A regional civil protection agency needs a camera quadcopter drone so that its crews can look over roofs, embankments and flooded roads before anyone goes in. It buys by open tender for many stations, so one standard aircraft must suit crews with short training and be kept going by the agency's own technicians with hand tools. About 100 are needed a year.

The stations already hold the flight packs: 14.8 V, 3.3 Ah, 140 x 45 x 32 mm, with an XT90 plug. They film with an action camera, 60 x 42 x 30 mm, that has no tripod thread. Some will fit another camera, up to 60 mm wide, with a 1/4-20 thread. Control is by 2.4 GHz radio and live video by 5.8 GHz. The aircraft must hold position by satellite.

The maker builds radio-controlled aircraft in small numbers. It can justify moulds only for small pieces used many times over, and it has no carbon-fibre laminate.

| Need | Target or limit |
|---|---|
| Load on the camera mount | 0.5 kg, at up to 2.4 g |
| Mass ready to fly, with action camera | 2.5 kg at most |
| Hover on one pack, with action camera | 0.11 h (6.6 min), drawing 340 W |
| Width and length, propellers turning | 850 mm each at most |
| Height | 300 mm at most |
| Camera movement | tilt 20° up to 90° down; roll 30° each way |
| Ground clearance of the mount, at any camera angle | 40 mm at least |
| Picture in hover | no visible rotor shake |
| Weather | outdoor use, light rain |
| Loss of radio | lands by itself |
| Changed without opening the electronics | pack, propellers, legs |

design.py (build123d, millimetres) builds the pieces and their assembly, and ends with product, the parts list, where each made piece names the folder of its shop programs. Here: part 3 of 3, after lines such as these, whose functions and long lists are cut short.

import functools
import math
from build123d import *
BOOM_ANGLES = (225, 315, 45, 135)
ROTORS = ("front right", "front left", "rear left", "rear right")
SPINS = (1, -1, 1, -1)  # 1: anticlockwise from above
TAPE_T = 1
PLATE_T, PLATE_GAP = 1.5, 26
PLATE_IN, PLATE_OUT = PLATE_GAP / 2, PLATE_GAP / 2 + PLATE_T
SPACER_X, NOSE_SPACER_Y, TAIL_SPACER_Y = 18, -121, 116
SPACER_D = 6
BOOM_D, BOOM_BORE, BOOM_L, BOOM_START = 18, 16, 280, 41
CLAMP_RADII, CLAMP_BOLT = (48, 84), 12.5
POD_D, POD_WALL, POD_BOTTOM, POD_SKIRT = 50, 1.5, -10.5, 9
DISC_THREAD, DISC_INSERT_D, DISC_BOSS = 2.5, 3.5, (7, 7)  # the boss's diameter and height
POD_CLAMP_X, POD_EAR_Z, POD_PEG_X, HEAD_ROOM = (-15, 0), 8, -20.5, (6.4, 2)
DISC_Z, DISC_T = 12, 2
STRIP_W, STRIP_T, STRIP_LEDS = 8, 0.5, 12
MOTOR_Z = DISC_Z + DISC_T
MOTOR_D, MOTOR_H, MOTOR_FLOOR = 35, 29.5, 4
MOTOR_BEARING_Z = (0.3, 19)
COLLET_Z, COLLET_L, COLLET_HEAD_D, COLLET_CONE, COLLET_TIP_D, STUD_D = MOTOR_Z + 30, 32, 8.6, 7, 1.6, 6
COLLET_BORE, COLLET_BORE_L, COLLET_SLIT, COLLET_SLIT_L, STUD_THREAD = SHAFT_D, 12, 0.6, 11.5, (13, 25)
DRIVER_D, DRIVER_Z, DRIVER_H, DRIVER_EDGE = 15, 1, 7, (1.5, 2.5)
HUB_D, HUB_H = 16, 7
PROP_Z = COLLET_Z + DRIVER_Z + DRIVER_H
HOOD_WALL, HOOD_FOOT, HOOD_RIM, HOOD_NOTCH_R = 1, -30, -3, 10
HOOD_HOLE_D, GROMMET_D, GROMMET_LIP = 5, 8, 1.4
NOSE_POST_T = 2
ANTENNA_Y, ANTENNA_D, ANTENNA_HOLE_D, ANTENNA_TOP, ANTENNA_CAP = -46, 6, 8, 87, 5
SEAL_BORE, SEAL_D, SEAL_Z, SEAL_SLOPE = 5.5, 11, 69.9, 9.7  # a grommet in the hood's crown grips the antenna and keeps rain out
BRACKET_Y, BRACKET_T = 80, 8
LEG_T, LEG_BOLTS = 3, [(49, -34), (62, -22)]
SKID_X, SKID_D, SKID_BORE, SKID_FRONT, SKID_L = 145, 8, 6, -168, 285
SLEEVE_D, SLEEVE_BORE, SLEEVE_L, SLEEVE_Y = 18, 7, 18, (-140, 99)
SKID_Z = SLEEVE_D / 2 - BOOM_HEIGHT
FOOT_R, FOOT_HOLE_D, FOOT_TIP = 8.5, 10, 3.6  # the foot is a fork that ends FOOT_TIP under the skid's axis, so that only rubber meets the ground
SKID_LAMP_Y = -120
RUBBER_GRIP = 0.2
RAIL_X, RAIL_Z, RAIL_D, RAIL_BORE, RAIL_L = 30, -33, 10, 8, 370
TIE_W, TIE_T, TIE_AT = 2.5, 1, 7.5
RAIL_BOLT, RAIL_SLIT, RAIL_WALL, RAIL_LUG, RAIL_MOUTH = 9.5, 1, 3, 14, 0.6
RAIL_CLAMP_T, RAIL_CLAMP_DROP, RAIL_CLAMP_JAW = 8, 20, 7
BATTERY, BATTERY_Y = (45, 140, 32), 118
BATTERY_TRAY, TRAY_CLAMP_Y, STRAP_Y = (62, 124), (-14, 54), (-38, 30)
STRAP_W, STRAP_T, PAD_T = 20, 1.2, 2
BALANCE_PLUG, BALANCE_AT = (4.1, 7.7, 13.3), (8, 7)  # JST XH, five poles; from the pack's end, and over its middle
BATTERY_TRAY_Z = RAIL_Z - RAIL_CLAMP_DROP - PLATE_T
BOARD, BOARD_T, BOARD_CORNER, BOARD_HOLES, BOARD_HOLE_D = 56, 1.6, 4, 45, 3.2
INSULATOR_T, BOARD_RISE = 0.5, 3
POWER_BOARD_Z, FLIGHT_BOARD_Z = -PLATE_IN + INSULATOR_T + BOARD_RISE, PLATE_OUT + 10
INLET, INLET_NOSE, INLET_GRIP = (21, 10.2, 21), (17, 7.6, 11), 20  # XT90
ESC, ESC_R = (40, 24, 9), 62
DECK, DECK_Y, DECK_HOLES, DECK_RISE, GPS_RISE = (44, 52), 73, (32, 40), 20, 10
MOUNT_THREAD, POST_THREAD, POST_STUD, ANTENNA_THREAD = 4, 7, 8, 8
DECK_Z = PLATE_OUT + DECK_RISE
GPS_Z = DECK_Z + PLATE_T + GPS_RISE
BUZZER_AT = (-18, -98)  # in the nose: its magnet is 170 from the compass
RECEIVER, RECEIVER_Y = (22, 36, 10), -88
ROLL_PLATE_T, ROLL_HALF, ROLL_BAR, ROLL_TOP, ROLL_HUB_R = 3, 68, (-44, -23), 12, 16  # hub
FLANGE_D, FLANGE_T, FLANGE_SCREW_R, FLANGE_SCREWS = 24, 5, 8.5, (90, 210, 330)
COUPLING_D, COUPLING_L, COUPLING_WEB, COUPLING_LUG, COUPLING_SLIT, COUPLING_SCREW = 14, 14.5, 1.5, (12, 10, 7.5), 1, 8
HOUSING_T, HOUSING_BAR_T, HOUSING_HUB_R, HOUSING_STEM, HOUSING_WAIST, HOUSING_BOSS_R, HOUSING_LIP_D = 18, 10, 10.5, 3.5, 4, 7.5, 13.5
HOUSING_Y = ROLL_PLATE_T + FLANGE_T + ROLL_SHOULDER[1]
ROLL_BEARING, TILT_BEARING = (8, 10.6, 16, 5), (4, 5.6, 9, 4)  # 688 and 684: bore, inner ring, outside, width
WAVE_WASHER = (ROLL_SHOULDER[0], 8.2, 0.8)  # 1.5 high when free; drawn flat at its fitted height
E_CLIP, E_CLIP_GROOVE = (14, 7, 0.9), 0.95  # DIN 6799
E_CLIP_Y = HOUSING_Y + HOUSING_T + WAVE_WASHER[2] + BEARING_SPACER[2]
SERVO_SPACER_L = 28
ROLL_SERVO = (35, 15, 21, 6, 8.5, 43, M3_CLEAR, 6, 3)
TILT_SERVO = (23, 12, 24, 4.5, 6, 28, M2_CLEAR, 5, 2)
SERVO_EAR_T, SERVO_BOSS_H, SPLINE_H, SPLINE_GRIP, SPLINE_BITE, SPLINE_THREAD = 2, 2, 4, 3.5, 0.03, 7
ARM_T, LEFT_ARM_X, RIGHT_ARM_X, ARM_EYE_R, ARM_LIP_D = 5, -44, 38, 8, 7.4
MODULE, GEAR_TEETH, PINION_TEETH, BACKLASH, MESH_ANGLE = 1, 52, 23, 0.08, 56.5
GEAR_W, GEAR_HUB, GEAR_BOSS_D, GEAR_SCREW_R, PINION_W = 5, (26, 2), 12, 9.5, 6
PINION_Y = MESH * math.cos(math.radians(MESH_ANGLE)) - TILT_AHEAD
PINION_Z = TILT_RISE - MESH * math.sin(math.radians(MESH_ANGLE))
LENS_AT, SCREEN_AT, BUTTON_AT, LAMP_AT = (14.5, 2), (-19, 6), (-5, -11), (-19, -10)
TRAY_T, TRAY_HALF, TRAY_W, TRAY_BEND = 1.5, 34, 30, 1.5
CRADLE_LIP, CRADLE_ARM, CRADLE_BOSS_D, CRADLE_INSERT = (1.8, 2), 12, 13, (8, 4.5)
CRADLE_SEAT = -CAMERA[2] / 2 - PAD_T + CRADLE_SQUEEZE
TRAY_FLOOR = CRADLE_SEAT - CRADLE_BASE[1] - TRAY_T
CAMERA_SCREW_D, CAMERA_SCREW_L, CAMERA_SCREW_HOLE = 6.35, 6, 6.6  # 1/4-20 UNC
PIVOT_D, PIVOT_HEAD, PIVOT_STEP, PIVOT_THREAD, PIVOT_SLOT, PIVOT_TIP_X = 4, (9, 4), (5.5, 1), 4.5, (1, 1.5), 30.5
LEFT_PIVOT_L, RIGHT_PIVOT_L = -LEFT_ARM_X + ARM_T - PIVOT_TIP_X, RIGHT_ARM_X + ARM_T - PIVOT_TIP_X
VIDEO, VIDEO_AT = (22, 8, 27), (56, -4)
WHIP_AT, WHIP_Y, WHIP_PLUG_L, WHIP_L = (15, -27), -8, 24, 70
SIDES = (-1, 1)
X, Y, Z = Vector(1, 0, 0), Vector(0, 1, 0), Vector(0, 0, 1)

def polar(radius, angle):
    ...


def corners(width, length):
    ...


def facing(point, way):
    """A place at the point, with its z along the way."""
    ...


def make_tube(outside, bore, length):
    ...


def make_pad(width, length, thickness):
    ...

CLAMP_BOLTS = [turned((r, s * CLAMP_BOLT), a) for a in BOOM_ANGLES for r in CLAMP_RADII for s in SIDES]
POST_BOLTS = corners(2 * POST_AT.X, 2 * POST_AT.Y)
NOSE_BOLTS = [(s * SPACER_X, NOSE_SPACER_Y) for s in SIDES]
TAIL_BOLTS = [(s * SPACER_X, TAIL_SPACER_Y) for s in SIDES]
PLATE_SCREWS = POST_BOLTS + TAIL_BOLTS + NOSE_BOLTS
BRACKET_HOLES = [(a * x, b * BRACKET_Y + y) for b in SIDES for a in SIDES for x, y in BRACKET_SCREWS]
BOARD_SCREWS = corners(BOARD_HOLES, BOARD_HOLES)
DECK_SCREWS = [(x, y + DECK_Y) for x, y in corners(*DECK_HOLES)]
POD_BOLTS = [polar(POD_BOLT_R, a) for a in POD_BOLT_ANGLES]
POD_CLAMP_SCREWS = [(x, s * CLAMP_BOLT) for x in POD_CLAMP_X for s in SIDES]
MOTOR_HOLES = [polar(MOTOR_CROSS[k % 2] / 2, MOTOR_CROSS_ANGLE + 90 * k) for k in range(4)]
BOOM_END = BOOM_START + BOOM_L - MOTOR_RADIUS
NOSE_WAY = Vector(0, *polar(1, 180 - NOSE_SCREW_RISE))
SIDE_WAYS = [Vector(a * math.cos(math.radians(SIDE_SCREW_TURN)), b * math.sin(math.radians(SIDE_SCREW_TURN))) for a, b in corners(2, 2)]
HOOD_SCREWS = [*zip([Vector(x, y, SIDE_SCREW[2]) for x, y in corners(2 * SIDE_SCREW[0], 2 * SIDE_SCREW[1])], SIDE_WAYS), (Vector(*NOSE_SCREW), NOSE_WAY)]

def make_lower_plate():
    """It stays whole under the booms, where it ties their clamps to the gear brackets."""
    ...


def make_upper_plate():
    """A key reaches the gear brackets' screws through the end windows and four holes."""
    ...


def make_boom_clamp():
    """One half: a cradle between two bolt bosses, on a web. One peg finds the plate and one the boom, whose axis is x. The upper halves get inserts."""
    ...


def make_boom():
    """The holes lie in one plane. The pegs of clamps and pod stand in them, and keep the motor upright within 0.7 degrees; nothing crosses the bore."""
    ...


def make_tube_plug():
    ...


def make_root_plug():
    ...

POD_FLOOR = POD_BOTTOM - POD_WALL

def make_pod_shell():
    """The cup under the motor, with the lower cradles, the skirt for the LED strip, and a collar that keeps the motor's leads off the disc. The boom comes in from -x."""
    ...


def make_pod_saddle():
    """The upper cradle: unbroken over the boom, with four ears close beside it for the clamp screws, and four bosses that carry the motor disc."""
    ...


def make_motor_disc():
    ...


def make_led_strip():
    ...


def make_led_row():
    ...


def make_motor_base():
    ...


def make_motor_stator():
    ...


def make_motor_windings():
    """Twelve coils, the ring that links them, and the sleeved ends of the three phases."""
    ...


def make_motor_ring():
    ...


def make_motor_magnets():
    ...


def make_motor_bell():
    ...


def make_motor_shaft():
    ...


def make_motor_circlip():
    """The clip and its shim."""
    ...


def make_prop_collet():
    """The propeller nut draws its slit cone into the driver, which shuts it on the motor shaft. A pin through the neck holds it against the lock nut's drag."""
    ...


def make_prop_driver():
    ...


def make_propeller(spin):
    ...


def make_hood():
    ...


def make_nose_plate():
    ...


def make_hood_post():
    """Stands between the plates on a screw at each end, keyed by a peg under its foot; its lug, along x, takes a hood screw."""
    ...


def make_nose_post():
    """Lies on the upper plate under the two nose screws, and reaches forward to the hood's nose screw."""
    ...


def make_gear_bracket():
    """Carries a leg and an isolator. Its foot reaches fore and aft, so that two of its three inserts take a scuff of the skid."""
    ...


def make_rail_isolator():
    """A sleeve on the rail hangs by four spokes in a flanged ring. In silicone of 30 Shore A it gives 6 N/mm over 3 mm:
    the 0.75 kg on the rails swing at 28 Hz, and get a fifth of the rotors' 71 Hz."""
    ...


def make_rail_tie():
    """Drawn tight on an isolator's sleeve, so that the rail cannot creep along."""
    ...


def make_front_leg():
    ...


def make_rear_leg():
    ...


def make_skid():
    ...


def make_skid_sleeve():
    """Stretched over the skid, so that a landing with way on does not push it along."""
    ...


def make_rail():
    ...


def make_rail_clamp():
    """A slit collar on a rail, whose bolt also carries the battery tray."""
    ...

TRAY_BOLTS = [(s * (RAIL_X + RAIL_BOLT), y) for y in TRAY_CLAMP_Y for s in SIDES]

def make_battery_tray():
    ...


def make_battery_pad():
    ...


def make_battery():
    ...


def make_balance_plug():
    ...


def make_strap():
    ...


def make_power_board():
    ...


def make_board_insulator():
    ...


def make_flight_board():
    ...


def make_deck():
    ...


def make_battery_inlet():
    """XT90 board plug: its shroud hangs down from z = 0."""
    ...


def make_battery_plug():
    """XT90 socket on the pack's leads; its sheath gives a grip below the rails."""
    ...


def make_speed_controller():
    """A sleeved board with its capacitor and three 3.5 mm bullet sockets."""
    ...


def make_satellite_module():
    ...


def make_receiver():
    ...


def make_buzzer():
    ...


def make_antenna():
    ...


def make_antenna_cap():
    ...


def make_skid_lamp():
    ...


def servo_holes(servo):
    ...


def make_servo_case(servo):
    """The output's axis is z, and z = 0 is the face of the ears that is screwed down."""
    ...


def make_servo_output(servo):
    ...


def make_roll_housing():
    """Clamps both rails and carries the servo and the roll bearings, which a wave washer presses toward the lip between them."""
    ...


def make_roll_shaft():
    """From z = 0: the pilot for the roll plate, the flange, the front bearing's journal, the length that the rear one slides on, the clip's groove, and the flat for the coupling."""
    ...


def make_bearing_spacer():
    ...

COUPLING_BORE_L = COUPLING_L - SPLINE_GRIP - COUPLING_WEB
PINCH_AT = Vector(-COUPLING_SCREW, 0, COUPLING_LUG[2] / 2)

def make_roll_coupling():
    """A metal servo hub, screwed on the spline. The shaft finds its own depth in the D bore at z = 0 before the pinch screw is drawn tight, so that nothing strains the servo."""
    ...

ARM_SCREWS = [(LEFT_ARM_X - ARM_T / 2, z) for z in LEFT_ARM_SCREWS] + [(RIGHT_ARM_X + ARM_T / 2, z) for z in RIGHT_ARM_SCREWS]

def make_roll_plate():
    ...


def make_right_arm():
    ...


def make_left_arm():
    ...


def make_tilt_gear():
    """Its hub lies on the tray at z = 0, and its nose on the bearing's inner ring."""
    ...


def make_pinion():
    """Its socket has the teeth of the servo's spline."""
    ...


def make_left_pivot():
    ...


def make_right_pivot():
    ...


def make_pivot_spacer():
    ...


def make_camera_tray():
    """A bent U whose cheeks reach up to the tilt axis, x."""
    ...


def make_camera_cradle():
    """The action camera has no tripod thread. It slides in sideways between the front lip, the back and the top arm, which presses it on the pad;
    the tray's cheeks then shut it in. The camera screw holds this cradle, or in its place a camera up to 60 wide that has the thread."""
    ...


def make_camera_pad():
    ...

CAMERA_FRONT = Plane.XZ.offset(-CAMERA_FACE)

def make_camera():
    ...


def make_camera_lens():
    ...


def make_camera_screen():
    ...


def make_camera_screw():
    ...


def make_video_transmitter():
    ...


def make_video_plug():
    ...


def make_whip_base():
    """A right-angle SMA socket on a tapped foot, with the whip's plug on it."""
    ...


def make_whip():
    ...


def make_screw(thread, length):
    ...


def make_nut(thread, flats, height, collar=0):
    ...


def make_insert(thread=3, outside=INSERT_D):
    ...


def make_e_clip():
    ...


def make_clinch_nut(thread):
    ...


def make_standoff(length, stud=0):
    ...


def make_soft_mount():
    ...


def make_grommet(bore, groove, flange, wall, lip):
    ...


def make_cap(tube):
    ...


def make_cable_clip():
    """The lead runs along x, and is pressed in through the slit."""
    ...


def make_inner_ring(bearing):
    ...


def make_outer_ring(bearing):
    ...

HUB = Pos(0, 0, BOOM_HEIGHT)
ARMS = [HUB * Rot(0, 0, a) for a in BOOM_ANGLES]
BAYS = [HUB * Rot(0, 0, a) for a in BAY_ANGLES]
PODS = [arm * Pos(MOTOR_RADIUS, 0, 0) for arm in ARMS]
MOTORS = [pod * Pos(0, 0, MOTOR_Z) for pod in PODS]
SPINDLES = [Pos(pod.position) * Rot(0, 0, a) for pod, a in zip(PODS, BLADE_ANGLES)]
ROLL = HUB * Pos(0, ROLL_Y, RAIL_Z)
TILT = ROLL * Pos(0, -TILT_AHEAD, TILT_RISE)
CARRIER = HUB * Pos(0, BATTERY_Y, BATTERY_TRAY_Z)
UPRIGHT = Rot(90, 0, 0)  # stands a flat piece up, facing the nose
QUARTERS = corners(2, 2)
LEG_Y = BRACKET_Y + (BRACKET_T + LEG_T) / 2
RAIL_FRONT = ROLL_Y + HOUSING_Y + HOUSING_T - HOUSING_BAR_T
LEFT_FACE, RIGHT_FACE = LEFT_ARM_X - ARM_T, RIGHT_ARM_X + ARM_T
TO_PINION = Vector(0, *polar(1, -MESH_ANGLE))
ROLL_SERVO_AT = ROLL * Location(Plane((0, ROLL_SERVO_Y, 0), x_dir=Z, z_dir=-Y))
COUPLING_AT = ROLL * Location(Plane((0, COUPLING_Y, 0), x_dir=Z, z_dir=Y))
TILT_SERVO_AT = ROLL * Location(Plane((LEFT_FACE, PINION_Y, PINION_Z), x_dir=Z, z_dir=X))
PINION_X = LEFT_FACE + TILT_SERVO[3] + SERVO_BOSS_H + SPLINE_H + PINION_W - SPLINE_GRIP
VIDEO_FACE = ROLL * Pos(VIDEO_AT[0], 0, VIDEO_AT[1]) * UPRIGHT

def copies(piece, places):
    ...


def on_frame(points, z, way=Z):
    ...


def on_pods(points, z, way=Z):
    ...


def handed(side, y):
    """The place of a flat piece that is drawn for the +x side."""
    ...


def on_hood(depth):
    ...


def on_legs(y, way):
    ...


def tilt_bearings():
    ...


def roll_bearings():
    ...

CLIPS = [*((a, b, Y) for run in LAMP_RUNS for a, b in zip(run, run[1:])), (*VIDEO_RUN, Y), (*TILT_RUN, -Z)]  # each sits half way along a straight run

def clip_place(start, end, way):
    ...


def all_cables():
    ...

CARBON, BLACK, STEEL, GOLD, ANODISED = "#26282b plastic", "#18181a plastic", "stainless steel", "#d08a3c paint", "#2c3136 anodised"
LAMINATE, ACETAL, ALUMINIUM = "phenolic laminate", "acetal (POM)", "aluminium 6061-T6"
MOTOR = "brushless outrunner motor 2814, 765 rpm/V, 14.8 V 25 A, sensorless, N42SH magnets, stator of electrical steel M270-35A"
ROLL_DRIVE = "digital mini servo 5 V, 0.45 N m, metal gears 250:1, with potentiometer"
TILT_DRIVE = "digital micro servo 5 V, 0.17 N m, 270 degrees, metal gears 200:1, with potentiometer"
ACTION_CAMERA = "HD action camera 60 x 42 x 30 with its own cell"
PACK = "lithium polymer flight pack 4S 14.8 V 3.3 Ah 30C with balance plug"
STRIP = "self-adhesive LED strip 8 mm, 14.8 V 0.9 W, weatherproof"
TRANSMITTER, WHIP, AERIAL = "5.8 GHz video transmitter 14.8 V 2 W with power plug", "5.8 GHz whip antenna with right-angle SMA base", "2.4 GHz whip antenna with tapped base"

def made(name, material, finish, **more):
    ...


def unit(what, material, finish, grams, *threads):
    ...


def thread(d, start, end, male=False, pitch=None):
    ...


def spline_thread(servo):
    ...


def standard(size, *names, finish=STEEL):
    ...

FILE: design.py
def all_pieces():
    mount, tip = FLIGHT_BOARD_Z - PLATE_OUT, lambda length: [thread(4, (0, 0, -length), (0, 0, PIVOT_THREAD - length), True)]
    return {
        **made("Lower plate", LAMINATE, CARBON), **made("Upper plate", LAMINATE, CARBON), **made("Boom", LAMINATE, CARBON), **made("Motor disc", LAMINATE, CARBON),
        **made("Front leg", LAMINATE, "#4b555e plastic"), **made("Rear leg", LAMINATE, "#4b555e plastic"), **made("Roll plate", LAMINATE, "#56646f plastic"),
        **made("Skid", LAMINATE, CARBON), **made("Rail", LAMINATE, CARBON), **made("Battery tray", LAMINATE, CARBON), **made("Deck", LAMINATE, CARBON),
        **made("Boom clamp", "PA6-GF30", BLACK), **made("Hood", "PC", "#141416 paint"), **made("Nose plate", "resin", "#c39a66 paint"),
        **made("Hood post", "PA12", BLACK), **made("Nose post", "PA12", BLACK), **made("Rail clamp", "PA12", BLACK),
        **made("Pod shell", "PA12", "#343b40 plastic"), **made("Pod saddle", "PA12", "#343b40 plastic"), **made("Tube plug", ACETAL, BLACK), **made("Root plug", ACETAL, BLACK),
        **made("Prop collet", ALUMINIUM, "aluminium", threads=[thread(STUD_D, (0, 0, STUD_THREAD[1]), (0, 0, STUD_THREAD[0]), True)]), **made("Prop driver", ALUMINIUM, "aluminium"),
        **made("Gear bracket", "PA12", BLACK), **made("Rail isolator", "silicone", "black rubber"), **made("Camera cradle", "PA12", BLACK),
        **made("Skid sleeve", "rubber EPDM", "black rubber"), **made("Battery pad", "rubber EPDM", "black rubber"), **made("Camera pad", "rubber EPDM", "black rubber"),
        **made("Power board", "FR4", "green"), **made("Flight board", "FR4", "red"), **made("Board insulator", "PET", "white plastic"),
        **made("Roll housing", ALUMINIUM, ANODISED), **made("Roll shaft", ALUMINIUM, "aluminium"), **made("Bearing spacer", ALUMINIUM, "aluminium"),
        **made("Left arm", ALUMINIUM, ANODISED), **made("Right arm", ALUMINIUM, ANODISED),
        **made("Camera tray", "aluminium 5052-H32", ANODISED), **made("Tilt gear", ACETAL, "white plastic"), **made("Pinion", ACETAL, BLACK), **made("Pivot spacer", ALUMINIUM, "aluminium"),
        **made("Left pivot", "brass C360", "brass", threads=tip(LEFT_PIVOT_L)), **made("Right pivot", "brass C360", "brass", threads=tip(RIGHT_PIVOT_L)),

        "Motor base": unit(MOTOR, "aluminium", GOLD, 11, *[thread(3, (*p, 0), (*p, MOTOR_FLOOR)) for p in MOTOR_HOLES]),
        "Motor stator": unit(MOTOR, "steel", "#4a5546 paint", 30), "Motor windings": unit(MOTOR, "copper", "copper", 18),
        "Motor bearing outer": unit(MOTOR, "steel", STEEL, 0.7), "Motor bearing inner": unit(MOTOR, "steel", STEEL, 0.3),
        "Motor rotor": unit(MOTOR, "steel", "brass", 19), "Motor magnets": unit(MOTOR, "steel", "nickel", 16), "Motor bell": unit(MOTOR, "aluminium", GOLD, 5.6),
        "Motor shaft": unit(MOTOR, "steel", STEEL, 4.2), "Motor circlip": unit(MOTOR, "steel", "blackened steel", 0.2),
        "Propeller CCW": unit("propeller 12 x 4.5, anticlockwise", "PA6-GF30", "#2d2c2b plastic", 17), "Propeller CW": unit("propeller 12 x 4.5, clockwise", "PA6-GF30", "#2d2c2b plastic", 17),
        "LED strip": unit(STRIP, "silicone", "#e0955a plastic", 1.5), "LED row": unit(STRIP, "silicone", "#fff1e0 plastic", 0.8),
        "Skid lamp": unit("LED marker lamp 14.8 V 0.3 W for 8 mm tube", "PC", "#f47f66 plastic", 0.6),
        # A flight pack has no cut-out, which would drop the aircraft. It is charged off board through its balance plug; the flight board warns at 14 V and lands at 13.2 V.
        "Battery": unit(PACK, "plastic", "#2f4a68 plastic", 340), "Balance plug": unit(PACK, "PA6", "white plastic", 0.5),
        "Battery plug": unit("XT90 cable socket 90 A", "PA6", "yellow plastic", 8), "Battery inlet": unit("XT90 board plug 90 A", "PA6", "yellow plastic", 7),
        "Battery strap": unit("hook-and-loop strap 20 x 200", "fabric", "black fabric", 3),
        "Speed controller": unit("brushless speed controller 30 A 14.8 V, sleeved", "plastic", "#1d2740 plastic", 22),
        "Satellite module": unit("satellite receiver and compass module 5 V 0.4 W", "plastic", "#c9c3b2 plastic", 22),
        "Receiver": unit("2.4 GHz radio control receiver 5 V 0.3 W", "plastic", BLACK, 9), "Buzzer": unit("magnetic buzzer 12 mm 5 V 0.15 W", "plastic", BLACK, 2),
        "Receiver antenna": unit(AERIAL, "plastic", "#d3e67a plastic", 3, thread(3, (0, 0, 0), (0, 0, ANTENNA_THREAD))), "Antenna cap": unit(AERIAL, "plastic", BLACK, 0.2),
        "Roll servo": unit(ROLL_DRIVE, "plastic", BLACK, 24), "Roll servo output": unit(ROLL_DRIVE, "steel", STEEL, 2, spline_thread(ROLL_SERVO)),
        "Roll coupling": unit("clamping servo coupler, 25T spline to 8 mm D shaft", "aluminium", "aluminium", 5, thread(3, PINCH_AT - Y * COUPLING_SLIT / 2, PINCH_AT - Y * COUPLING_LUG[1] / 2)),
        "Wave washer": unit("bearing preload wave washer 8.2 x 10.4, 1.5 high, 20 N at 0.8", "spring steel", "blackened steel", 0.05),
        "Tilt servo": unit(TILT_DRIVE, "aluminium", "#c21f32 paint", 15), "Tilt servo output": unit(TILT_DRIVE, "steel", STEEL, 1, spline_thread(TILT_SERVO)),
        "Camera": unit(ACTION_CAMERA, "plastic", "#e4e4e2 plastic", 90),
        "Camera lens": unit(ACTION_CAMERA, "glass", "#101820 plastic", 6), "Camera screen": unit(ACTION_CAMERA, "glass", "#b4c4bd plastic", 1),
        "Camera screw": unit("knurled camera screw 1/4-20 x 6 with nylon locking patch", "aluminium", "#6c7c88 paint", 2.3, thread(CAMERA_SCREW_D, (0, 0, 0), (0, 0, -CAMERA_SCREW_L), True, 1.27)),
        "Cradle insert": unit("heat-set insert 1/4-20 x 4.5", "brass", "brass", 0.8, thread(CAMERA_SCREW_D, (0, 0, 0), (0, 0, CRADLE_INSERT[1]), pitch=1.27)),
        "Video transmitter": unit(TRANSMITTER, "plastic", "#66788a plastic", 12), "Video plug": unit(TRANSMITTER, "plastic", "#c21f3c plastic", 1),
        "Video antenna base": unit(WHIP, "brass", "nickel", 5, thread(3, (0, 0, 0), (0, 0, 5))), "Video antenna": unit(WHIP, "plastic", "#2a2d33 plastic", 4),
        "Foam tape": unit("double-sided foam tape pad 32 x 20 x 1", "foam", "white foam", 0.2), "Video tape": unit("double-sided foam tape pad 18 x 23 x 1", "foam", "black foam", 0.1),
        "Soft mount": unit("rubber bobbin mount 8 x 10, M3 female both ends", "silicone", "#3a78c2 rubber", 0.9, thread(3, (0, 0, 0), (0, 0, MOUNT_THREAD)), thread(3, (0, 0, mount), (0, 0, mount - MOUNT_THREAD))),
        "Deck standoff": unit("nylon hexagon standoff M3 x 20", "PA6", "white plastic", 0.5, thread(3, (0, 0, 0), (0, 0, DECK_RISE))),
        "Satellite post": unit("nylon hexagon standoff M3 x 10 with stud", "PA6", "white plastic", 0.3, thread(3, (0, 0, GPS_RISE), (0, 0, GPS_RISE - POST_THREAD)), thread(3, (0, 0, 0), (0, 0, -POST_STUD), True)),
        "Plate spacer": unit("aluminium hexagon standoff M3 x 26", "aluminium", "#2c3136 paint", 1.4, thread(3, (0, 0, 0), (0, 0, PLATE_GAP))),
        "Servo spacer": unit("aluminium spacer 6 x 3.2 x 28", "aluminium", "#2c3136 paint", 1.5),
        "Board spacer": unit("nylon spacer 6 x 3.2 x 3", "PA6", "white plastic", 0.1),
        "Hood grommet": unit("rubber grommet 3 x 5 x 1", "rubber EPDM", "black rubber", 0.2), "Skid grommet": unit("rubber grommet 8 x 10 x 3", "rubber EPDM", "black rubber", 0.4),
        "Antenna grommet": unit("rubber grommet 5.5 x 8 x 1", "rubber EPDM", "black rubber", 0.3),
        "Cable clip": unit("self-adhesive cable clip 8 x 8", "PA6", BLACK, 0.2), "Rail tie": unit("cable tie 2.5 x 100", "PA6", BLACK, 0.15),
        "Skid cap": unit("rubber end cap for 8 mm tube", "rubber EPDM", "black rubber", 0.5), "Rail cap": unit("rubber end cap for 10 mm tube", "rubber EPDM", "black rubber", 0.6),

        # Bolts have lock nuts. Screws and pivots that end in a metal thread get medium thread lock, except the camera screw, which has its patch, and the hood screws, which squeeze rubber.
        # M3 through plastics: 0.3 N m, and 0.2 in the pods' clamps; the motor discs' M2.5: 0.2. Propeller nuts: 2 N m.
        **standard("ISO7380 M3x5", "Mount screw"), **standard("ISO7380 M3x6", "Motor screw", "Antenna screw", "Roll spline screw"),
        **standard("ISO7380 M3x8", "Deck screw", "Bracket screw", "Plate screw"), **standard("ISO7380 M3x10", "Nose post screw", "Coupling screw"),
        **standard("ISO7380 M3x10", "Hood screw", finish="#2a2a2c paint"), **standard("ISO7380 M3x12", "Board bolt"), **standard("ISO7380 M3x16", "Leg bolt"),
        **standard("ISO7380 M3x20", "Housing bolt", "Pod screw"), **standard("ISO7380 M3x35", "Frame bolt", "Tray bolt", "Roll servo screw"), **standard("DIN6799 7", "Roll clip"),
        **standard("ISO7380 M2.5x8", "Flange screw", "Arm screw", "Disc screw"), **standard("ISO7380 M2.5x10", "Gear screw"), **standard("ISO7045 M2x6", "Tilt servo screw", "Pinion screw"),
        **standard("ISO10511 M3", "Frame nut", "Leg nut", "Tray nut", "Board nut", "Housing nut"), **standard("ISO7040 M6", "Prop nut", finish="blackened steel"), **standard("ISO7089 M6", "Prop washer"),
        **standard("INSERT M3x6", "Hood insert", "Post insert", "Clamp insert", "Pod insert", "Bracket insert", finish="brass"), **standard("INSERT M2.5x6", "Disc insert", finish="brass"),
        **standard("CLINCH M2.5", "Gear nut"), **standard("CLINCH M4", "Pivot nut"),
        **standard("BEARING 688", "Roll bearing outer", "Roll bearing inner"), **standard("BEARING 684", "Tilt bearing outer", "Tilt bearing inner"),
    }


def of(piece, *numbers):
    return [f"{piece}-{n}" for n in numbers]


def every(piece, count, start=1):
    return of(piece, *range(start, start + count))


def one(*pieces):
    return [f"{piece}-1" for piece in pieces]


def joined(firsts, seconds, how):
    return [[a, b, how] for a, b in zip(firsts, seconds * len(firsts) if len(seconds) == 1 else seconds)]


def propeller(k):
    return f"Propeller {'CCW' if k % 2 else 'CW'}-{(k + 1) // 2}"


def motor_fixed(k):
    return [f"Motor {part}-{k}" for part in ("base", "stator", "windings")] + every("Motor bearing outer", 2, 2 * k - 1)


def motor_turning(k):
    return [f"Motor {part}-{k}" for part in ("rotor", "magnets", "bell", "shaft", "circlip")] + every("Motor bearing inner", 2, 2 * k - 1)


LEGS = [*every("Front leg", 2), *every("Rear leg", 2)]
ARM_NUMBERS = range(1, 5)


def all_joins():
    # Inserts are knurled and set with heat, and clinch nuts flow the sheet into their groove: "press"
    # Grommets and isolators are buttoned in: "snap"; the straps close with hook and loop: "tie"; the XT90 plugs in on sprung pins: "press"
    return [
        *[j for k in ARM_NUMBERS for j in (
            *joined(every("Pod insert", 4, 4 * k - 3), of("Pod shell", k), "press"), *joined(every("Disc insert", 4, 4 * k - 3), of("Pod saddle", k), "press"),
            *joined(every("Post insert", 2, 2 * k - 1), of("Hood post", k), "press"), *joined(every("Bracket insert", 3, 3 * k - 2), of("Gear bracket", k), "press"),
            [f"LED strip-{k}", f"Pod shell-{k}", "glue"], [f"LED row-{k}", f"LED strip-{k}", "glue"], [f"Prop collet-{k}", f"Motor shaft-{k}", "clamp"])],
        *[j for n in range(1, 9) for j in joined(every("Clamp insert", 2, 2 * n - 1), of("Boom clamp", n + 8), "press")],
        *joined(every("Hood insert", 5), every("Hood post", 4) + one("Nose post"), "press"), *joined(every("Hood grommet", 5), one("Hood"), "snap"), [*one("Nose plate", "Hood"), "glue"],
        [*one("Antenna grommet", "Hood"), "snap"], [*one("Antenna grommet", "Receiver antenna"), "press"],
        *joined(every("Skid grommet", 4), LEGS, "snap"), *joined(every("Rail isolator", 4), every("Gear bracket", 4), "snap"),
        *[j for piece in ("Skid grommet", "Skid sleeve", "Skid cap") for j in joined(every(piece, 4), every("Skid", 2) * 2, "press")], *joined(every("Skid lamp", 2), every("Skid", 2), "glue"),
        *joined(every("Rail isolator", 4), every("Rail", 2) * 2, "press"), *joined(every("Rail tie", 4), every("Rail isolator", 4), "tie"), *joined(every("Rail cap", 2), every("Rail", 2), "press"),
        *joined(every("Rail clamp", 4), every("Rail", 2) * 2, "clamp"), *joined(every("Rail", 2), one("Roll housing"), "clamp"),
        [*one("Battery pad", "Battery tray"), "glue"], *joined(every("Battery strap", 2), one("Battery"), "tie"),
        [*one("Battery inlet", "Power board"), "solder"], [*one("Battery plug", "Battery inlet"), "press"],
        *joined(every("Foam tape", 5), one("Lower plate") * 4 + one("Upper plate"), "glue"), *joined(every("Foam tape", 5), every("Speed controller", 4) + one("Receiver"), "glue"),
        *joined(every("Cable clip", len(CLIPS)), of("Front leg", 1, 1, 2, 2, 2) + one("Lower plate"), "glue"),
        [*one("Buzzer", "Upper plate"), "glue"], *joined(one("Roll plate", "Video transmitter"), one("Video tape"), "glue"), [*one("Camera pad", "Camera cradle"), "glue"],
        *joined(one("Camera lens", "Camera screen"), one("Camera"), "glue"), [*one("Cradle insert", "Camera cradle"), "press"],
        *joined(every("Roll bearing outer", 2), one("Roll housing"), "press"), [*one("Roll bearing inner", "Roll shaft"), "press"],
        [*one("Roll coupling", "Roll servo output"), "press"], [*one("Roll coupling", "Roll shaft"), "clamp"],
        *joined(every("Tilt bearing outer", 2), one("Left arm", "Right arm"), "press"), [*one("Pinion", "Tilt servo output"), "press"],
        *joined(every("Gear nut", 2) + every("Pivot nut", 2), one("Camera tray"), "press"),
    ]


def put(names, way=None, travel=40):
    return {"put": names, **({"from": [round(v, 4) for v in way], "travel": travel} if way else {})}


def group(name, first, *steps):
    return {"group": name, "steps": [put(first), *steps]}


def arm_steps(k):
    """The lamp's plug and then the motor's leads are passed down the boom before the saddle goes on."""
    out, four = Vector(*polar(1, BOOM_ANGLES[k - 1])), lambda piece: every(piece, 4, 4 * k - 3)
    return [
        group(f"motor {k}", of("Motor disc", k), put(motor_fixed(k) + motor_turning(k), Z), put(four("Motor screw"), -Z)),
        group(f"boom {k}", of("Boom", k), put(of("Tube plug", k), out, 50), put(of("Root plug", k), -out, 20)),
        group(f"saddle {k}", of("Pod saddle", k), put(four("Disc insert"), Z)),
        group(f"arm {k}", of("Pod shell", k), put(four("Pod insert"), -Z), {"put": [f"LED strip-{k}", f"LED row-{k}"], "in_place": "wound"}, put([f"@boom {k}"], Z), put([f"@saddle {k}"], Z),
              put(four("Pod screw"), Z), put([f"@motor {k}"], Z), put(four("Disc screw"), Z, 70)),
        *[group(f"clamp {n}", of("Boom clamp", n + 8), put(every("Clamp insert", 2, 2 * n - 1), Z)) for n in (2 * k - 1, 2 * k)],
    ]


def boom_steps(k):
    """Each boom is bolted fast to the lower plate as it is laid, and stays so when the upper plate comes off."""
    return [put(every("Boom clamp", 2, 2 * k - 1), Z), put([f"@arm {k}"], Z), put([f"@clamp {2 * k - 1}"], Z), put([f"@clamp {2 * k}"], Z), put(every("Frame bolt", 4, 4 * k - 3), -Z, 60)]


def all_steps():
    ways = [way for _, way in HOOD_SCREWS]
    return [
        *[step for k in ARM_NUMBERS for step in arm_steps(k)],
        *[group(f"post {k}", of("Hood post", k), put(of("Hood insert", k), way), put(of("Post insert", 2 * k - 1), -Z), put(of("Post insert", 2 * k), Z)) for k, way in enumerate(SIDE_WAYS, 1)],
        group("nose post", one("Nose post"), put(of("Hood insert", 5), NOSE_WAY)),
        *[group(f"bracket {k}", of("Gear bracket", k), put(every("Bracket insert", 3, 3 * k - 2), Z), put(of("Rail isolator", k), Y)) for k in range(1, 5)],
        group("battery tray", one("Battery tray"), put(one("Battery pad"), -Z), put(every("Rail clamp", 4), Z), put(every("Tray bolt", 4), -Z), put(every("Tray nut", 4), Z)),
        group("power board", one("Power board"), put(one("Battery inlet"), -Z)),
        group("upper plate", one("Upper plate"), put(every("Soft mount", 4) + every("Deck standoff", 4), Z), put(one("Receiver antenna", "Antenna cap"), Z), put(every("Mount screw", 4) + every("Deck screw", 5), -Z)),
        group("hood", one("Hood"), *[put(of("Hood grommet", k + 1), way, 15) for k, way in enumerate(ways)], put(one("Antenna grommet"), Z, 15), put(one("Nose plate"), NOSE_WAY)),
        group("left arm", one("Left arm"), put(one("Tilt bearing outer", "Tilt bearing inner"), -X), put(one("Tilt servo", "Tilt servo output"), -X), put(every("Tilt servo screw", 2), -X),
              put(one("Pinion"), X), put(one("Pinion screw"), X)),
        group("right arm", one("Right arm"), put(["Tilt bearing outer-2", "Tilt bearing inner-2"], X)),
        group("camera tray", one("Camera tray"), put(every("Gear nut", 2) + one("Pivot nut"), X, 10), put(of("Pivot nut", 2), -X, 10), put(one("Tilt gear"), -X), put(every("Gear screw", 2), -X)),
        group("camera", one("Camera cradle"), put(one("Cradle insert"), -Z), put(one("Camera pad"), Z, 10), put(one("Camera", "Camera lens", "Camera screen"), -X, 70)),
        group("roll frame", one("Roll plate"), put(one("Roll shaft"), Y), put(every("Flange screw", 3), -Y), put(["@left arm"], -Y), put(every("Arm screw", 2), Y), put(["@camera tray"], X, 130),
              put(one("Left pivot"), -X), put(one("Pivot spacer"), X), put(["@right arm"], X), put(every("Arm screw", 2, 3), Y), put(one("Right pivot"), X),
              put(one("Video tape"), -Y, 60), put(one("Video transmitter", "Video plug"), -Y, 60), put(one("Video antenna base", "Video antenna"), -Z), put(one("Antenna screw"), Y)),
        group("roll servo", one("Roll servo", "Roll servo output"), put(one("Roll coupling"), -Y), put(one("Roll spline screw"), -Y)),
        group("camera mount", one("Roll housing"), put(one("Roll bearing outer", "Roll bearing inner"), -Y), put(["@roll frame"], -Y), put(["Roll bearing outer-2", "Roll bearing inner-2"], Y),
              put(one("Wave washer"), Y), put(one("Bearing spacer"), Y), put(one("Roll clip"), -X, 20),
              put(every("Servo spacer", 2), Y), put(["@roll servo"], Y), put(every("Roll servo screw", 2), Y), put(one("Coupling screw"), X, 20)),

        put(one("Lower plate")), put(of("Cable clip", len(CLIPS)), -Z), *[step for k in range(1, 5) for step in (put([f"@bracket {k}"], -Z), put(every("Bracket screw", 3, 3 * k - 2), Z))],
        put(one("Board insulator"), Z), put(every("Board spacer", 4), Z), put(["@power board"], Z), put(every("Board bolt", 4), Z), put(every("Board nut", 4), -Z),
        put(every("Foam tape", 4), Z), put(every("Speed controller", 4), Z),
        *[step for k in ARM_NUMBERS for step in boom_steps(k)],
        *[step for k, post in enumerate([*(f"@post {k}" for k in range(1, 5)), *every("Plate spacer", 4)], 1) for step in (put([post], Z), put(of("Plate screw", k), -Z))],
        put(["@upper plate"], Z), put(every("Frame nut", len(CLAMP_BOLTS)), Z), put(every("Plate screw", 6, 9), Z), put(["@nose post"], Z), put(every("Nose post screw", 2), Z),
        put(every("Front leg", 2), -Y), put(every("Rear leg", 2), Y), put(every("Leg bolt", 4), -Y, 25), put(every("Leg bolt", 4, 5), Y, 25), put(every("Leg nut", 4), Y, 8), put(every("Leg nut", 4, 5), -Y, 8),
        put(every("Cable clip", len(CLIPS) - 1), Y, 20),
        put(every("Skid grommet", 2), -Y, 20), put(every("Skid grommet", 2, 3), Y, 20),
        put(every("Skid", 2), -Y, SKID_L), put(every("Rail", 2), Y, RAIL_L), {"put": every("Rail tie", 4), "in_place": "tied"},
        put(every("Skid lamp", 2), Z, 20), put(every("Skid sleeve", 2), -Y, 50), put(every("Skid sleeve", 2, 3), Y, 50),
        put(every("Skid cap", 2), -Y, 15), put(every("Skid cap", 2, 3), Y, 15),
        put(one("Flight board"), Z), put(every("Mount screw", 4, 5), Z), put(one("Deck"), Z), put(every("Satellite post", 4), Z), put(one("Satellite module"), Z), put(every("Deck screw", 4, 6), Z),
        put(of("Foam tape", 5), Z), put(one("Receiver", "Buzzer"), Z),
        put(["@camera mount"], -Y, 70), put(every("Housing bolt", 2), -Z), put(every("Housing nut", 2), Z, 8), put(["@camera"], Z, 60), put(one("Camera screw"), -Z),
        put(["@battery tray"], Y, 190), put(every("Rail cap", 2), Y, 15), put(one("Battery", "Balance plug"), -Z), {"put": every("Battery strap", 2), "in_place": "threaded"}, put(one("Battery plug"), -Z),
        put(["@hood"], Z, 100), *[put(of("Hood screw", k + 1), way, 15) for k, way in enumerate(ways)],
        put(every("Prop collet", 4), Z), put(every("Prop driver", 4), Z), put([propeller(k) for k in ARM_NUMBERS], Z), put(every("Prop washer", 4), Z), put(every("Prop nut", 4), Z),
    ]


if __name__ == "__main__":
    lock_nut, insert = make_nut(3, 5.5, 2.4, 1.6), make_insert()
    motor_bearings = [motor * Pos(0, 0, z) for motor in MOTORS for z in MOTOR_BEARING_Z]
    strips = [pod * Pos(0, 0, POD_BOTTOM - (POD_SKIRT + STRIP_W) / 2) for pod in PODS]

    housing_bolts = [(s * (RAIL_X + RAIL_BOLT), RAIL_FRONT + HOUSING_BAR_T / 2) for s in SIDES]
    tray_bolts = [(x, y + BATTERY_Y) for x, y in TRAY_BOLTS]
    assembly = Compound(children=[
        HUB * Pos(0, 0, -PLATE_OUT) * make_lower_plate(),  # Lower plate-1
        HUB * Pos(0, 0, PLATE_IN) * make_upper_plate(),  # Upper plate-1
        *copies(make_boom(), [arm * Pos(BOOM_START, 0, 0) for arm in ARMS]),  # Boom
        *copies(make_boom_clamp(), [arm * Pos(r, 0, 0) * Rot(flip, 0, 0) for flip in (0, 180) for arm in ARMS for r in CLAMP_RADII]),  # Boom clamp
        *copies(insert, on_frame(CLAMP_BOLTS, PLATE_IN)),  # Clamp insert
        *copies(make_hood_post(), [HUB * Location(Plane((*at, 0), x_dir=way, z_dir=Z)) for at, way in zip(POST_BOLTS, SIDE_WAYS)]),  # Hood post
        HUB * Pos(0, NOSE_SPACER_Y, PLATE_OUT) * make_nose_post(),  # Nose post-1
        *copies(insert, [HUB * facing((*at, s * PLATE_IN), Z * s) for at in POST_BOLTS for s in SIDES]),  # Post insert
        *copies(make_standoff(PLATE_GAP), on_frame(TAIL_BOLTS + NOSE_BOLTS, -PLATE_IN)),  # Plate spacer
        *copies(make_screw(3, 8), on_frame(PLATE_SCREWS, -PLATE_OUT, -Z) + on_frame(POST_BOLTS + TAIL_BOLTS, PLATE_OUT)),  # Plate screw
        *copies(make_screw(3, 10), on_frame(NOSE_BOLTS, PLATE_OUT + NOSE_POST_T)),  # Nose post screw
        *copies(make_screw(3, 35), on_frame(CLAMP_BOLTS, -PLATE_OUT, -Z)),  # Frame bolt
        *copies(lock_nut, on_frame(CLAMP_BOLTS, PLATE_OUT)),  # Frame nut
        HUB * make_hood(),  # Hood-1
        HUB * make_nose_plate(),  # Nose plate-1
        *copies(make_grommet(3, HOOD_HOLE_D, GROMMET_D, HOOD_WALL, GROMMET_LIP), on_hood(HOOD_WALL / 2)),  # Hood grommet
        HUB * Pos(0, ANTENNA_Y, SEAL_Z) * Rot(SEAL_SLOPE, 0, 0) * make_grommet(SEAL_BORE, ANTENNA_HOLE_D, SEAL_D, HOOD_WALL, GROMMET_LIP),  # Antenna grommet-1
        *copies(insert, on_hood(HOOD_WALL + GROMMET_LIP)),  # Hood insert
        *copies(make_screw(3, 10), on_hood(-GROMMET_LIP)),  # Hood screw

        *copies(make_tube_plug(), [pod * Pos(BOOM_END, 0, 0) * Rot(0, 90, 0) for pod in PODS]),  # Tube plug
        *copies(make_root_plug(), [arm * Pos(BOOM_START, 0, 0) * Rot(0, -90, 0) for arm in ARMS]),  # Root plug
        *copies(make_pod_shell(), PODS),  # Pod shell
        *copies(make_pod_saddle(), PODS),  # Pod saddle
        *copies(make_motor_disc(), [pod * Pos(0, 0, DISC_Z) for pod in PODS]),  # Motor disc
        *copies(insert, on_pods(POD_CLAMP_SCREWS, POD_FLOOR, -Z)),  # Pod insert
        *copies(make_screw(3, 20), on_pods(POD_CLAMP_SCREWS, POD_EAR_Z)),  # Pod screw
        *copies(make_insert(DISC_THREAD, DISC_INSERT_D), on_pods(POD_BOLTS, DISC_Z)),  # Disc insert
        *copies(make_screw(DISC_THREAD, 8), on_pods(POD_BOLTS, MOTOR_Z)),  # Disc screw
        *copies(make_screw(3, 6), on_pods(MOTOR_HOLES, DISC_Z, -Z)),  # Motor screw
        *copies(make_led_strip(), strips),  # LED strip
        *copies(make_led_row(), strips),  # LED row
        *copies(make_motor_base(), MOTORS),  # Motor base
        *copies(make_motor_stator(), MOTORS),  # Motor stator
        *copies(make_motor_windings(), MOTORS),  # Motor windings
        *copies(make_outer_ring(TILT_BEARING), motor_bearings),  # Motor bearing outer
        *copies(make_inner_ring(TILT_BEARING), motor_bearings),  # Motor bearing inner
        *copies(make_motor_ring(), MOTORS),  # Motor rotor
        *copies(make_motor_magnets(), MOTORS),  # Motor magnets
        *copies(make_motor_bell(), MOTORS),  # Motor bell
        *copies(make_motor_shaft(), MOTORS),  # Motor shaft
        *copies(make_motor_circlip(), MOTORS),  # Motor circlip
        *copies(make_prop_collet(), [at * Pos(0, 0, COLLET_Z) for at in SPINDLES]),  # Prop collet
        *copies(make_prop_driver(), [at * Pos(0, 0, COLLET_Z + DRIVER_Z) for at in SPINDLES]),  # Prop driver
        *copies(make_propeller(1), [at * Pos(0, 0, PROP_Z) for at in SPINDLES[0::2]]),  # Propeller CCW
        *copies(make_propeller(-1), [at * Pos(0, 0, PROP_Z) for at in SPINDLES[1::2]]),  # Propeller CW
        *copies(make_tube(12, 6.4, 1.6), [at * Pos(0, 0, PROP_Z + HUB_H) for at in SPINDLES]),  # Prop washer
        *copies(make_nut(6, 10, 5.2, 1.8), [at * Pos(0, 0, PROP_Z + HUB_H + 1.6) for at in SPINDLES]),  # Prop nut

        *copies(make_gear_bracket(), [handed(a, b * BRACKET_Y) for a, b in QUARTERS]),  # Gear bracket
        *copies(insert, on_frame(BRACKET_HOLES, -PLATE_OUT)),  # Bracket insert
        *copies(make_screw(3, 8), on_frame(BRACKET_HOLES, -PLATE_IN)),  # Bracket screw
        *copies(make_front_leg(), [handed(s, -LEG_Y) for s in SIDES]),  # Front leg
        *copies(make_rear_leg(), [handed(s, LEG_Y) for s in SIDES]),  # Rear leg
        *copies(make_screw(3, 16), on_legs(LEG_Y + LEG_T / 2, 1)),  # Leg bolt
        *copies(lock_nut, on_legs(BRACKET_Y - BRACKET_T / 2, -1)),  # Leg nut
        *copies(make_grommet(SKID_D - RUBBER_GRIP, FOOT_HOLE_D, 13, LEG_T, 1.5), on_frame(corners(2 * SKID_X, 2 * LEG_Y), SKID_Z, Y)),  # Skid grommet
        *copies(make_skid(), on_frame([(s * SKID_X, SKID_FRONT) for s in SIDES], SKID_Z, Y)),  # Skid
        *copies(make_skid_sleeve(), on_frame([(s * SKID_X, y - SLEEVE_L / 2) for y in SLEEVE_Y for s in SIDES], SKID_Z, Y)),  # Skid sleeve
        *copies(make_cap(SKID_D), [HUB * facing((a * SKID_X, SKID_FRONT + SKID_L * (b > 0), SKID_Z), Y * b) for a, b in QUARTERS]),  # Skid cap
        *copies(make_skid_lamp(), [HUB * Pos(s * SKID_X, SKID_LAMP_Y, SKID_Z) for s in SIDES]),  # Skid lamp
        *copies(make_rail_isolator(), on_frame(corners(2 * RAIL_X, 2 * BRACKET_Y), RAIL_Z, Y)),  # Rail isolator
        *copies(make_rail_tie(), [HUB * Pos(x, y, RAIL_Z) * UPRIGHT for x, y in corners(2 * RAIL_X, 2 * (BRACKET_Y - TIE_AT))]),  # Rail tie
        *copies(make_rail(), on_frame([(s * RAIL_X, RAIL_FRONT) for s in SIDES], RAIL_Z, Y)),  # Rail
        *copies(make_cap(RAIL_D), on_frame([(s * RAIL_X, RAIL_FRONT + RAIL_L) for s in SIDES], RAIL_Z, Y)),  # Rail cap

        *copies(make_rail_clamp(), [Pos(s * RAIL_X, 0, RAIL_Z) * handed(s, BATTERY_Y + y) for y in TRAY_CLAMP_Y for s in SIDES]),  # Rail clamp
        CARRIER * make_battery_tray(),  # Battery tray-1
        *copies(make_screw(3, 35), on_frame(tray_bolts, BATTERY_TRAY_Z, -Z)),  # Tray bolt
        *copies(lock_nut, on_frame(tray_bolts, RAIL_Z + RAIL_CLAMP_JAW)),  # Tray nut
        CARRIER * Pos(0, 0, -PAD_T) * make_battery_pad(),  # Battery pad-1
        CARRIER * Pos(0, 0, -PAD_T) * make_battery(),  # Battery-1
        CARRIER * Pos(-BATTERY[0] / 2, BALANCE_AT[0] - BATTERY[1] / 2, BALANCE_AT[1] - PAD_T - BATTERY[2] / 2) * make_balance_plug(),  # Balance plug-1
        *copies(make_strap(), [CARRIER * Pos(0, y, 0) for y in STRAP_Y]),  # Battery strap
        HUB * Pos(0, 0, POWER_BOARD_Z) * make_battery_inlet(),  # Battery inlet-1
        HUB * Pos(0, 0, POWER_BOARD_Z - INLET[2]) * make_battery_plug(),  # Battery plug-1

        HUB * Pos(0, 0, POWER_BOARD_Z) * make_power_board(),  # Power board-1
        HUB * Pos(0, 0, -PLATE_IN) * make_board_insulator(),  # Board insulator-1
        *copies(make_tube(SPACER_D, BOARD_HOLE_D, BOARD_RISE), on_frame(BOARD_SCREWS, POWER_BOARD_Z - BOARD_RISE)),  # Board spacer
        *copies(make_screw(3, 12), on_frame(BOARD_SCREWS, POWER_BOARD_Z + BOARD_T)),  # Board bolt
        *copies(lock_nut, on_frame(BOARD_SCREWS, -PLATE_OUT, -Z)),  # Board nut
        *copies(make_pad(ESC[0] - 8, ESC[1] - 4, TAPE_T), [bay * Pos(ESC_R, 0, -PLATE_IN) for bay in BAYS]),  # Foam tape
        *copies(make_speed_controller(), [bay * Pos(ESC_R, 0, TAPE_T - PLATE_IN) for bay in BAYS]),  # Speed controller
        *copies(make_soft_mount(), on_frame(BOARD_SCREWS, PLATE_OUT)),  # Soft mount
        HUB * Pos(0, 0, FLIGHT_BOARD_Z) * make_flight_board(),  # Flight board-1
        *copies(make_screw(3, 5), on_frame(BOARD_SCREWS, PLATE_IN, -Z) + on_frame(BOARD_SCREWS, FLIGHT_BOARD_Z + BOARD_T)),  # Mount screw
        *copies(make_screw(3, 8), on_frame([*DECK_SCREWS, (0, ANTENNA_Y)], PLATE_IN, -Z) + on_frame(DECK_SCREWS, GPS_Z + BOARD_T)),  # Deck screw
        *copies(make_standoff(DECK_RISE), on_frame(DECK_SCREWS, PLATE_OUT)),  # Deck standoff
        HUB * Pos(0, DECK_Y, DECK_Z) * make_deck(),  # Deck-1
        *copies(make_standoff(GPS_RISE, POST_STUD), on_frame(DECK_SCREWS, DECK_Z + PLATE_T)),  # Satellite post
        HUB * Pos(0, DECK_Y, GPS_Z) * make_satellite_module(),  # Satellite module-1
        HUB * Pos(*BUZZER_AT, PLATE_OUT) * make_buzzer(),  # Buzzer-1
        HUB * Pos(0, RECEIVER_Y, PLATE_OUT) * Rot(0, 0, 90) * make_pad(ESC[0] - 8, ESC[1] - 4, TAPE_T),  # Foam tape-5
        HUB * Pos(0, RECEIVER_Y, PLATE_OUT + TAPE_T) * make_receiver(),  # Receiver-1
        HUB * Pos(0, ANTENNA_Y, PLATE_OUT) * make_antenna(),  # Receiver antenna-1
        HUB * Pos(0, ANTENNA_Y, ANTENNA_TOP) * make_antenna_cap(),  # Antenna cap-1
        *copies(make_cable_clip(), [clip_place(*clip) for clip in CLIPS]),  # Cable clip

        ROLL * Pos(0, HOUSING_Y, 0) * UPRIGHT * make_roll_housing(),  # Roll housing-1
        *copies(make_screw(3, 20), on_frame(housing_bolts, RAIL_Z - HOUSING_BOSS_R, -Z)),  # Housing bolt
        *copies(lock_nut, on_frame(housing_bolts, RAIL_Z + HOUSING_BOSS_R)),  # Housing nut
        *copies(make_outer_ring(ROLL_BEARING), roll_bearings()),  # Roll bearing outer
        *copies(make_inner_ring(ROLL_BEARING), roll_bearings()),  # Roll bearing inner
        ROLL_SERVO_AT * make_servo_case(ROLL_SERVO),  # Roll servo-1
        ROLL_SERVO_AT * make_servo_output(ROLL_SERVO),  # Roll servo output-1
        *copies(make_tube(SPACER_D, BOARD_HOLE_D, SERVO_SPACER_L), [ROLL_SERVO_AT * Pos(x, 0, 0) for x in servo_holes(ROLL_SERVO)]),  # Servo spacer
        *copies(make_screw(3, 35), [ROLL_SERVO_AT * facing((x, 0, -SERVO_EAR_T), -Z) for x in servo_holes(ROLL_SERVO)]),  # Roll servo screw
        ROLL * Rot(-90, 0, 0) * make_roll_shaft(),  # Roll shaft-1
        ROLL * facing((0, HOUSING_Y + HOUSING_T, 0), Y) * make_tube(*WAVE_WASHER),  # Wave washer-1
        ROLL * facing((0, E_CLIP_Y, 0), -Y) * make_bearing_spacer(),  # Bearing spacer-1
        ROLL * Pos(0, E_CLIP_Y + E_CLIP[2], 0) * UPRIGHT * make_e_clip(),  # Roll clip-1
        COUPLING_AT * make_roll_coupling(),  # Roll coupling-1
        COUPLING_AT * facing(PINCH_AT + Y * COUPLING_LUG[1] / 2, Y) * make_screw(3, 10),  # Coupling screw-1
        COUPLING_AT * facing((0, 0, COUPLING_BORE_L), -Z) * make_screw(3, 6),  # Roll spline screw-1
        ROLL * UPRIGHT * make_roll_plate(),  # Roll plate-1
        *copies(make_screw(2.5, 8), [ROLL * UPRIGHT * Pos(*polar(FLANGE_SCREW_R, a)) for a in FLANGE_SCREWS]),  # Flange screw
        ROLL * Location(Plane((LEFT_ARM_X, 0, 0), x_dir=-Y, z_dir=-X)) * make_left_arm(),  # Left arm-1
        ROLL * Location(Plane((RIGHT_ARM_X, 0, 0), x_dir=Y, z_dir=X)) * make_right_arm(),  # Right arm-1
        *copies(make_screw(2.5, 8), [ROLL * facing((x, ROLL_PLATE_T, z), Y) for x, z in ARM_SCREWS]),  # Arm screw
        *copies(make_outer_ring(TILT_BEARING), tilt_bearings()),  # Tilt bearing outer
        *copies(make_inner_ring(TILT_BEARING), tilt_bearings()),  # Tilt bearing inner
        TILT_SERVO_AT * make_servo_case(TILT_SERVO),  # Tilt servo-1
        TILT_SERVO_AT * Rot(0, 0, -MESH_ANGLE - 90) * make_servo_output(TILT_SERVO),  # Tilt servo output-1
        *copies(make_screw(2, 6), [TILT_SERVO_AT * facing((x, 0, -SERVO_EAR_T), -Z) for x in servo_holes(TILT_SERVO)]),  # Tilt servo screw
        ROLL * Location(Plane((PINION_X, PINION_Y, PINION_Z), x_dir=TO_PINION, z_dir=-X)) * make_pinion(),  # Pinion-1
        ROLL * facing((PINION_X, PINION_Y, PINION_Z), X) * make_screw(2, 6),  # Pinion screw-1
        TILT * Location(Plane((-TRAY_HALF, 0, 0), x_dir=TO_PINION, z_dir=-X)) * make_tilt_gear(),  # Tilt gear-1
        *copies(make_screw(2.5, 10), [TILT * facing((-TRAY_HALF - GEAR_HUB[1] - GEAR_W, s * GEAR_SCREW_R, 0), -X) for s in SIDES]),  # Gear screw
        *copies(make_clinch_nut(2.5), [TILT * facing((TRAY_T - TRAY_HALF, s * GEAR_SCREW_R, 0), X) for s in SIDES]),  # Gear nut
        *copies(make_clinch_nut(4), [TILT * facing((s * (TRAY_HALF - TRAY_T), 0, 0), X * -s) for s in SIDES]),  # Pivot nut
        TILT * facing((LEFT_FACE, 0, 0), -X) * make_left_pivot(),  # Left pivot-1
        TILT * facing((RIGHT_FACE, 0, 0), X) * make_right_pivot(),  # Right pivot-1
        TILT * facing((TRAY_HALF, 0, 0), X) * make_pivot_spacer(),  # Pivot spacer-1
        TILT * make_camera_tray(),  # Camera tray-1
        TILT * make_camera_cradle(),  # Camera cradle-1
        TILT * Pos(0, 0, TRAY_FLOOR + TRAY_T) * make_tube(CRADLE_INSERT[0], CAMERA_SCREW_D, CRADLE_INSERT[1]),  # Cradle insert-1
        TILT * Pos(0, 0, CRADLE_SEAT) * make_camera_pad(),  # Camera pad-1
        TILT * make_camera(),  # Camera-1
        TILT * Location(CAMERA_FRONT) * Pos(*LENS_AT) * make_camera_lens(),  # Camera lens-1
        TILT * Location(CAMERA_FRONT) * Pos(*SCREEN_AT, -0.8) * make_camera_screen(),  # Camera screen-1
        TILT * facing((0, 0, TRAY_FLOOR), -Z) * make_camera_screw(),  # Camera screw-1
        VIDEO_FACE * make_pad(VIDEO[0] - 4, VIDEO[2] - 4, TAPE_T),  # Video tape-1
        VIDEO_FACE * Pos(0, 0, TAPE_T) * make_video_transmitter(),  # Video transmitter-1
        VIDEO_FACE * Pos(0, 0, TAPE_T + VIDEO[1]) * make_video_plug(),  # Video plug-1
        ROLL * UPRIGHT * Pos(*WHIP_AT) * make_whip_base(),  # Video antenna base-1
        ROLL * facing((WHIP_AT[0] + WHIP_PLUG_L, WHIP_Y, WHIP_AT[1]), X) * make_whip(),  # Video antenna-1
        ROLL * facing((WHIP_AT[0], ROLL_PLATE_T, WHIP_AT[1]), Y) * make_screw(3, 6),  # Antenna screw-1
    ])

    rotors = [f"{name} rotor" for name in ROTORS]
    fly = lambda turns: {name: 360 * turns for name in rotors}
    product = {
        "name": "Camera quadcopter drone",
        "yearly": 100,
        "balances": True,
        "pieces": all_pieces(),
        "bodies": {
            "frame": one("Lower plate"),
            **{name: [*motor_turning(k), propeller(k), *(f"Prop {part}-{k}" for part in ("collet", "driver", "washer", "nut"))] for k, name in enumerate(rotors, 1)},
            "roll frame": [*one("Roll plate", "Roll shaft", "Wave washer", "Bearing spacer", "Roll clip", "Roll coupling", "Coupling screw", "Roll servo output", "Roll spline screw",
                                "Left arm", "Right arm", "Tilt servo", "Video tape", "Video transmitter", "Video plug", "Video antenna base", "Video antenna", "Antenna screw"),
                           *every("Roll bearing inner", 2), *every("Tilt bearing outer", 2), *every("Flange screw", 3), *every("Arm screw", 4), *every("Tilt servo screw", 2)],
            "pinion": one("Pinion", "Pinion screw", "Tilt servo output"),
            "camera": [*one("Camera tray", "Camera cradle", "Cradle insert", "Camera pad", "Camera", "Camera lens", "Camera screen", "Camera screw", "Tilt gear", "Left pivot", "Right pivot", "Pivot spacer"),
                       *every("Tilt bearing inner", 2), *every("Gear screw", 2), *every("Gear nut", 2), *every("Pivot nut", 2)],
        },
        "joins": all_joins(),
        "joints": [
            *[{"name": name, "type": "hinge", "on": "frame", "moves": name, "at": motor.position, "axis": [0, 0, spin]} for name, motor, spin in zip(rotors, MOTORS, SPINS)],
            {"name": "camera roll", "type": "hinge", "on": "frame", "moves": "roll frame", "at": roll_bearings()[1].position, "axis": [0, 1, 0], "range": [-30, 30]},
            {"name": "camera tilt", "type": "hinge", "on": "roll frame", "moves": "camera", "at": TILT.position, "axis": [1, 0, 0], "range": [-20, 90]},
            {"name": "tilt pinion", "type": "hinge", "on": "roll frame", "moves": "pinion", "at": TILT_SERVO_AT.position, "axis": [1, 0, 0]},
        ],
        "couples": [{"follows": "tilt pinion", "drive": "camera tilt", "ratio": -GEAR_TEETH / PINION_TEETH, "between": one("Pinion", "Tilt gear")}],
        "drives": [
            *[{"joint": name, "by": [f"Motor stator-{k}", f"Motor rotor-{k}"], "rated": 0.2, "peak": 0.25, "speed": 7000 * 6} for k, name in enumerate(rotors, 1)],
            {"joint": "camera roll", "by": one("Roll servo", "Roll servo output"), "rated": 0.25, "peak": 0.45, "speed": 450},
            {"joint": "camera tilt", "by": one("Tilt servo", "Tilt servo output"), "rated": 0.2, "peak": 0.36, "speed": 258},
        ],
        "tools": [{"on": "Camera tray-1", "at": TILT.position, "payload_kg": 0.5}],
        # Rails
        #   14.8 V: the 4S pack (99 A), 23 A in hover and 85 A at full throttle, when it sags to 13.2 V, through 10 AWG leads and the XT90 plug (90 A), which is the only hard disconnect, to the power board.
        #     Nothing in the motors' path can trip in flight.
        #   14.8 V lamps and video: 0.5 A, from the power board through a resettable fuse. Every two-pole JST PH socket of both boards has plus on pin 1.
        #   5 V servos: 2 A from the power board's step-down converter, behind its own 1.5 A fuse. It feeds nothing else, so a servo or its lead cannot stop the flight board.
        #   14.8 V flight board: 0.15 A behind its own 1 A fuse, through the four-core link, which also brings the two servo signals down.
        #   5 V flight: 0.3 A from a 0.5 A converter on the flight board, for receiver, satellite module, buzzer and the 3.3 V regulator.
        #   3.3 V: 0.1 A from that regulator, for the controller, gyroscopes, accelerometers and barometer.
        # Loads
        #   Each motor, 21 A at full throttle: a 30 A speed controller on a 16 AWG pair, soldered to the power board on the bench; three 16 AWG phases through the boom; a signal lead from the flight board.
        #     That lead has a JST ZH plug, which does not mate with the buzzer's or the lamps' sockets. No brake, no encoder.
        #   Roll and tilt servo, 0.9 and 0.6 A peak, with their potentiometers: three-wire leads from sockets under the belly; the tilt lead crosses the roll joint in a loop from a clip.
        #   Satellite module with compass, receiver, buzzer: one lead each to the flight board; a coaxial lead from the receiver to its antenna.
        #   Four LED strips: twin leads through the booms, plugged into the power board as each boom is laid.
        #   Two skid lamps, video transmitter: twin leads from sockets under the belly; the transmitter's crosses the roll joint in a loop from a clip.
        #   A video lead from the camera crosses the tilt joint in a loop; a coaxial lead goes on to the whip.
        #   Stop: the motors are disarmed by radio; on loss of signal the aircraft lands.
        "cables": all_cables(),
        "order": all_steps(),
        "show": [
            {"move": fly(1), "seconds": 1},
            {"move": {**fly(5), "camera tilt": 90}, "seconds": 1.5, "steady": True},
            {"move": {**fly(8), "camera tilt": 30, "camera roll": 30}, "seconds": 1.1, "steady": True},
            {"move": {**fly(12), "camera tilt": -20, "camera roll": -30}, "seconds": 1.5, "steady": True},
            {"move": {**fly(14), "camera tilt": 0, "camera roll": 0}, "seconds": 1},
        ],
        "spec": {"grams": 2200, "volts": 14.8, "watts": 340, "run_hours": 0.11, "rpm": 7000, "use": "vehicle, outdoor",
                 "loads": [*({"on": base, "newtons": 13, "way": [0, 0, 1]} for base in every("Motor base", 4)), {"on": "Camera tray-1", "newtons": 12, "way": [0, 0, -1]}]},  # full thrust; the payload at 2.4 g
    }
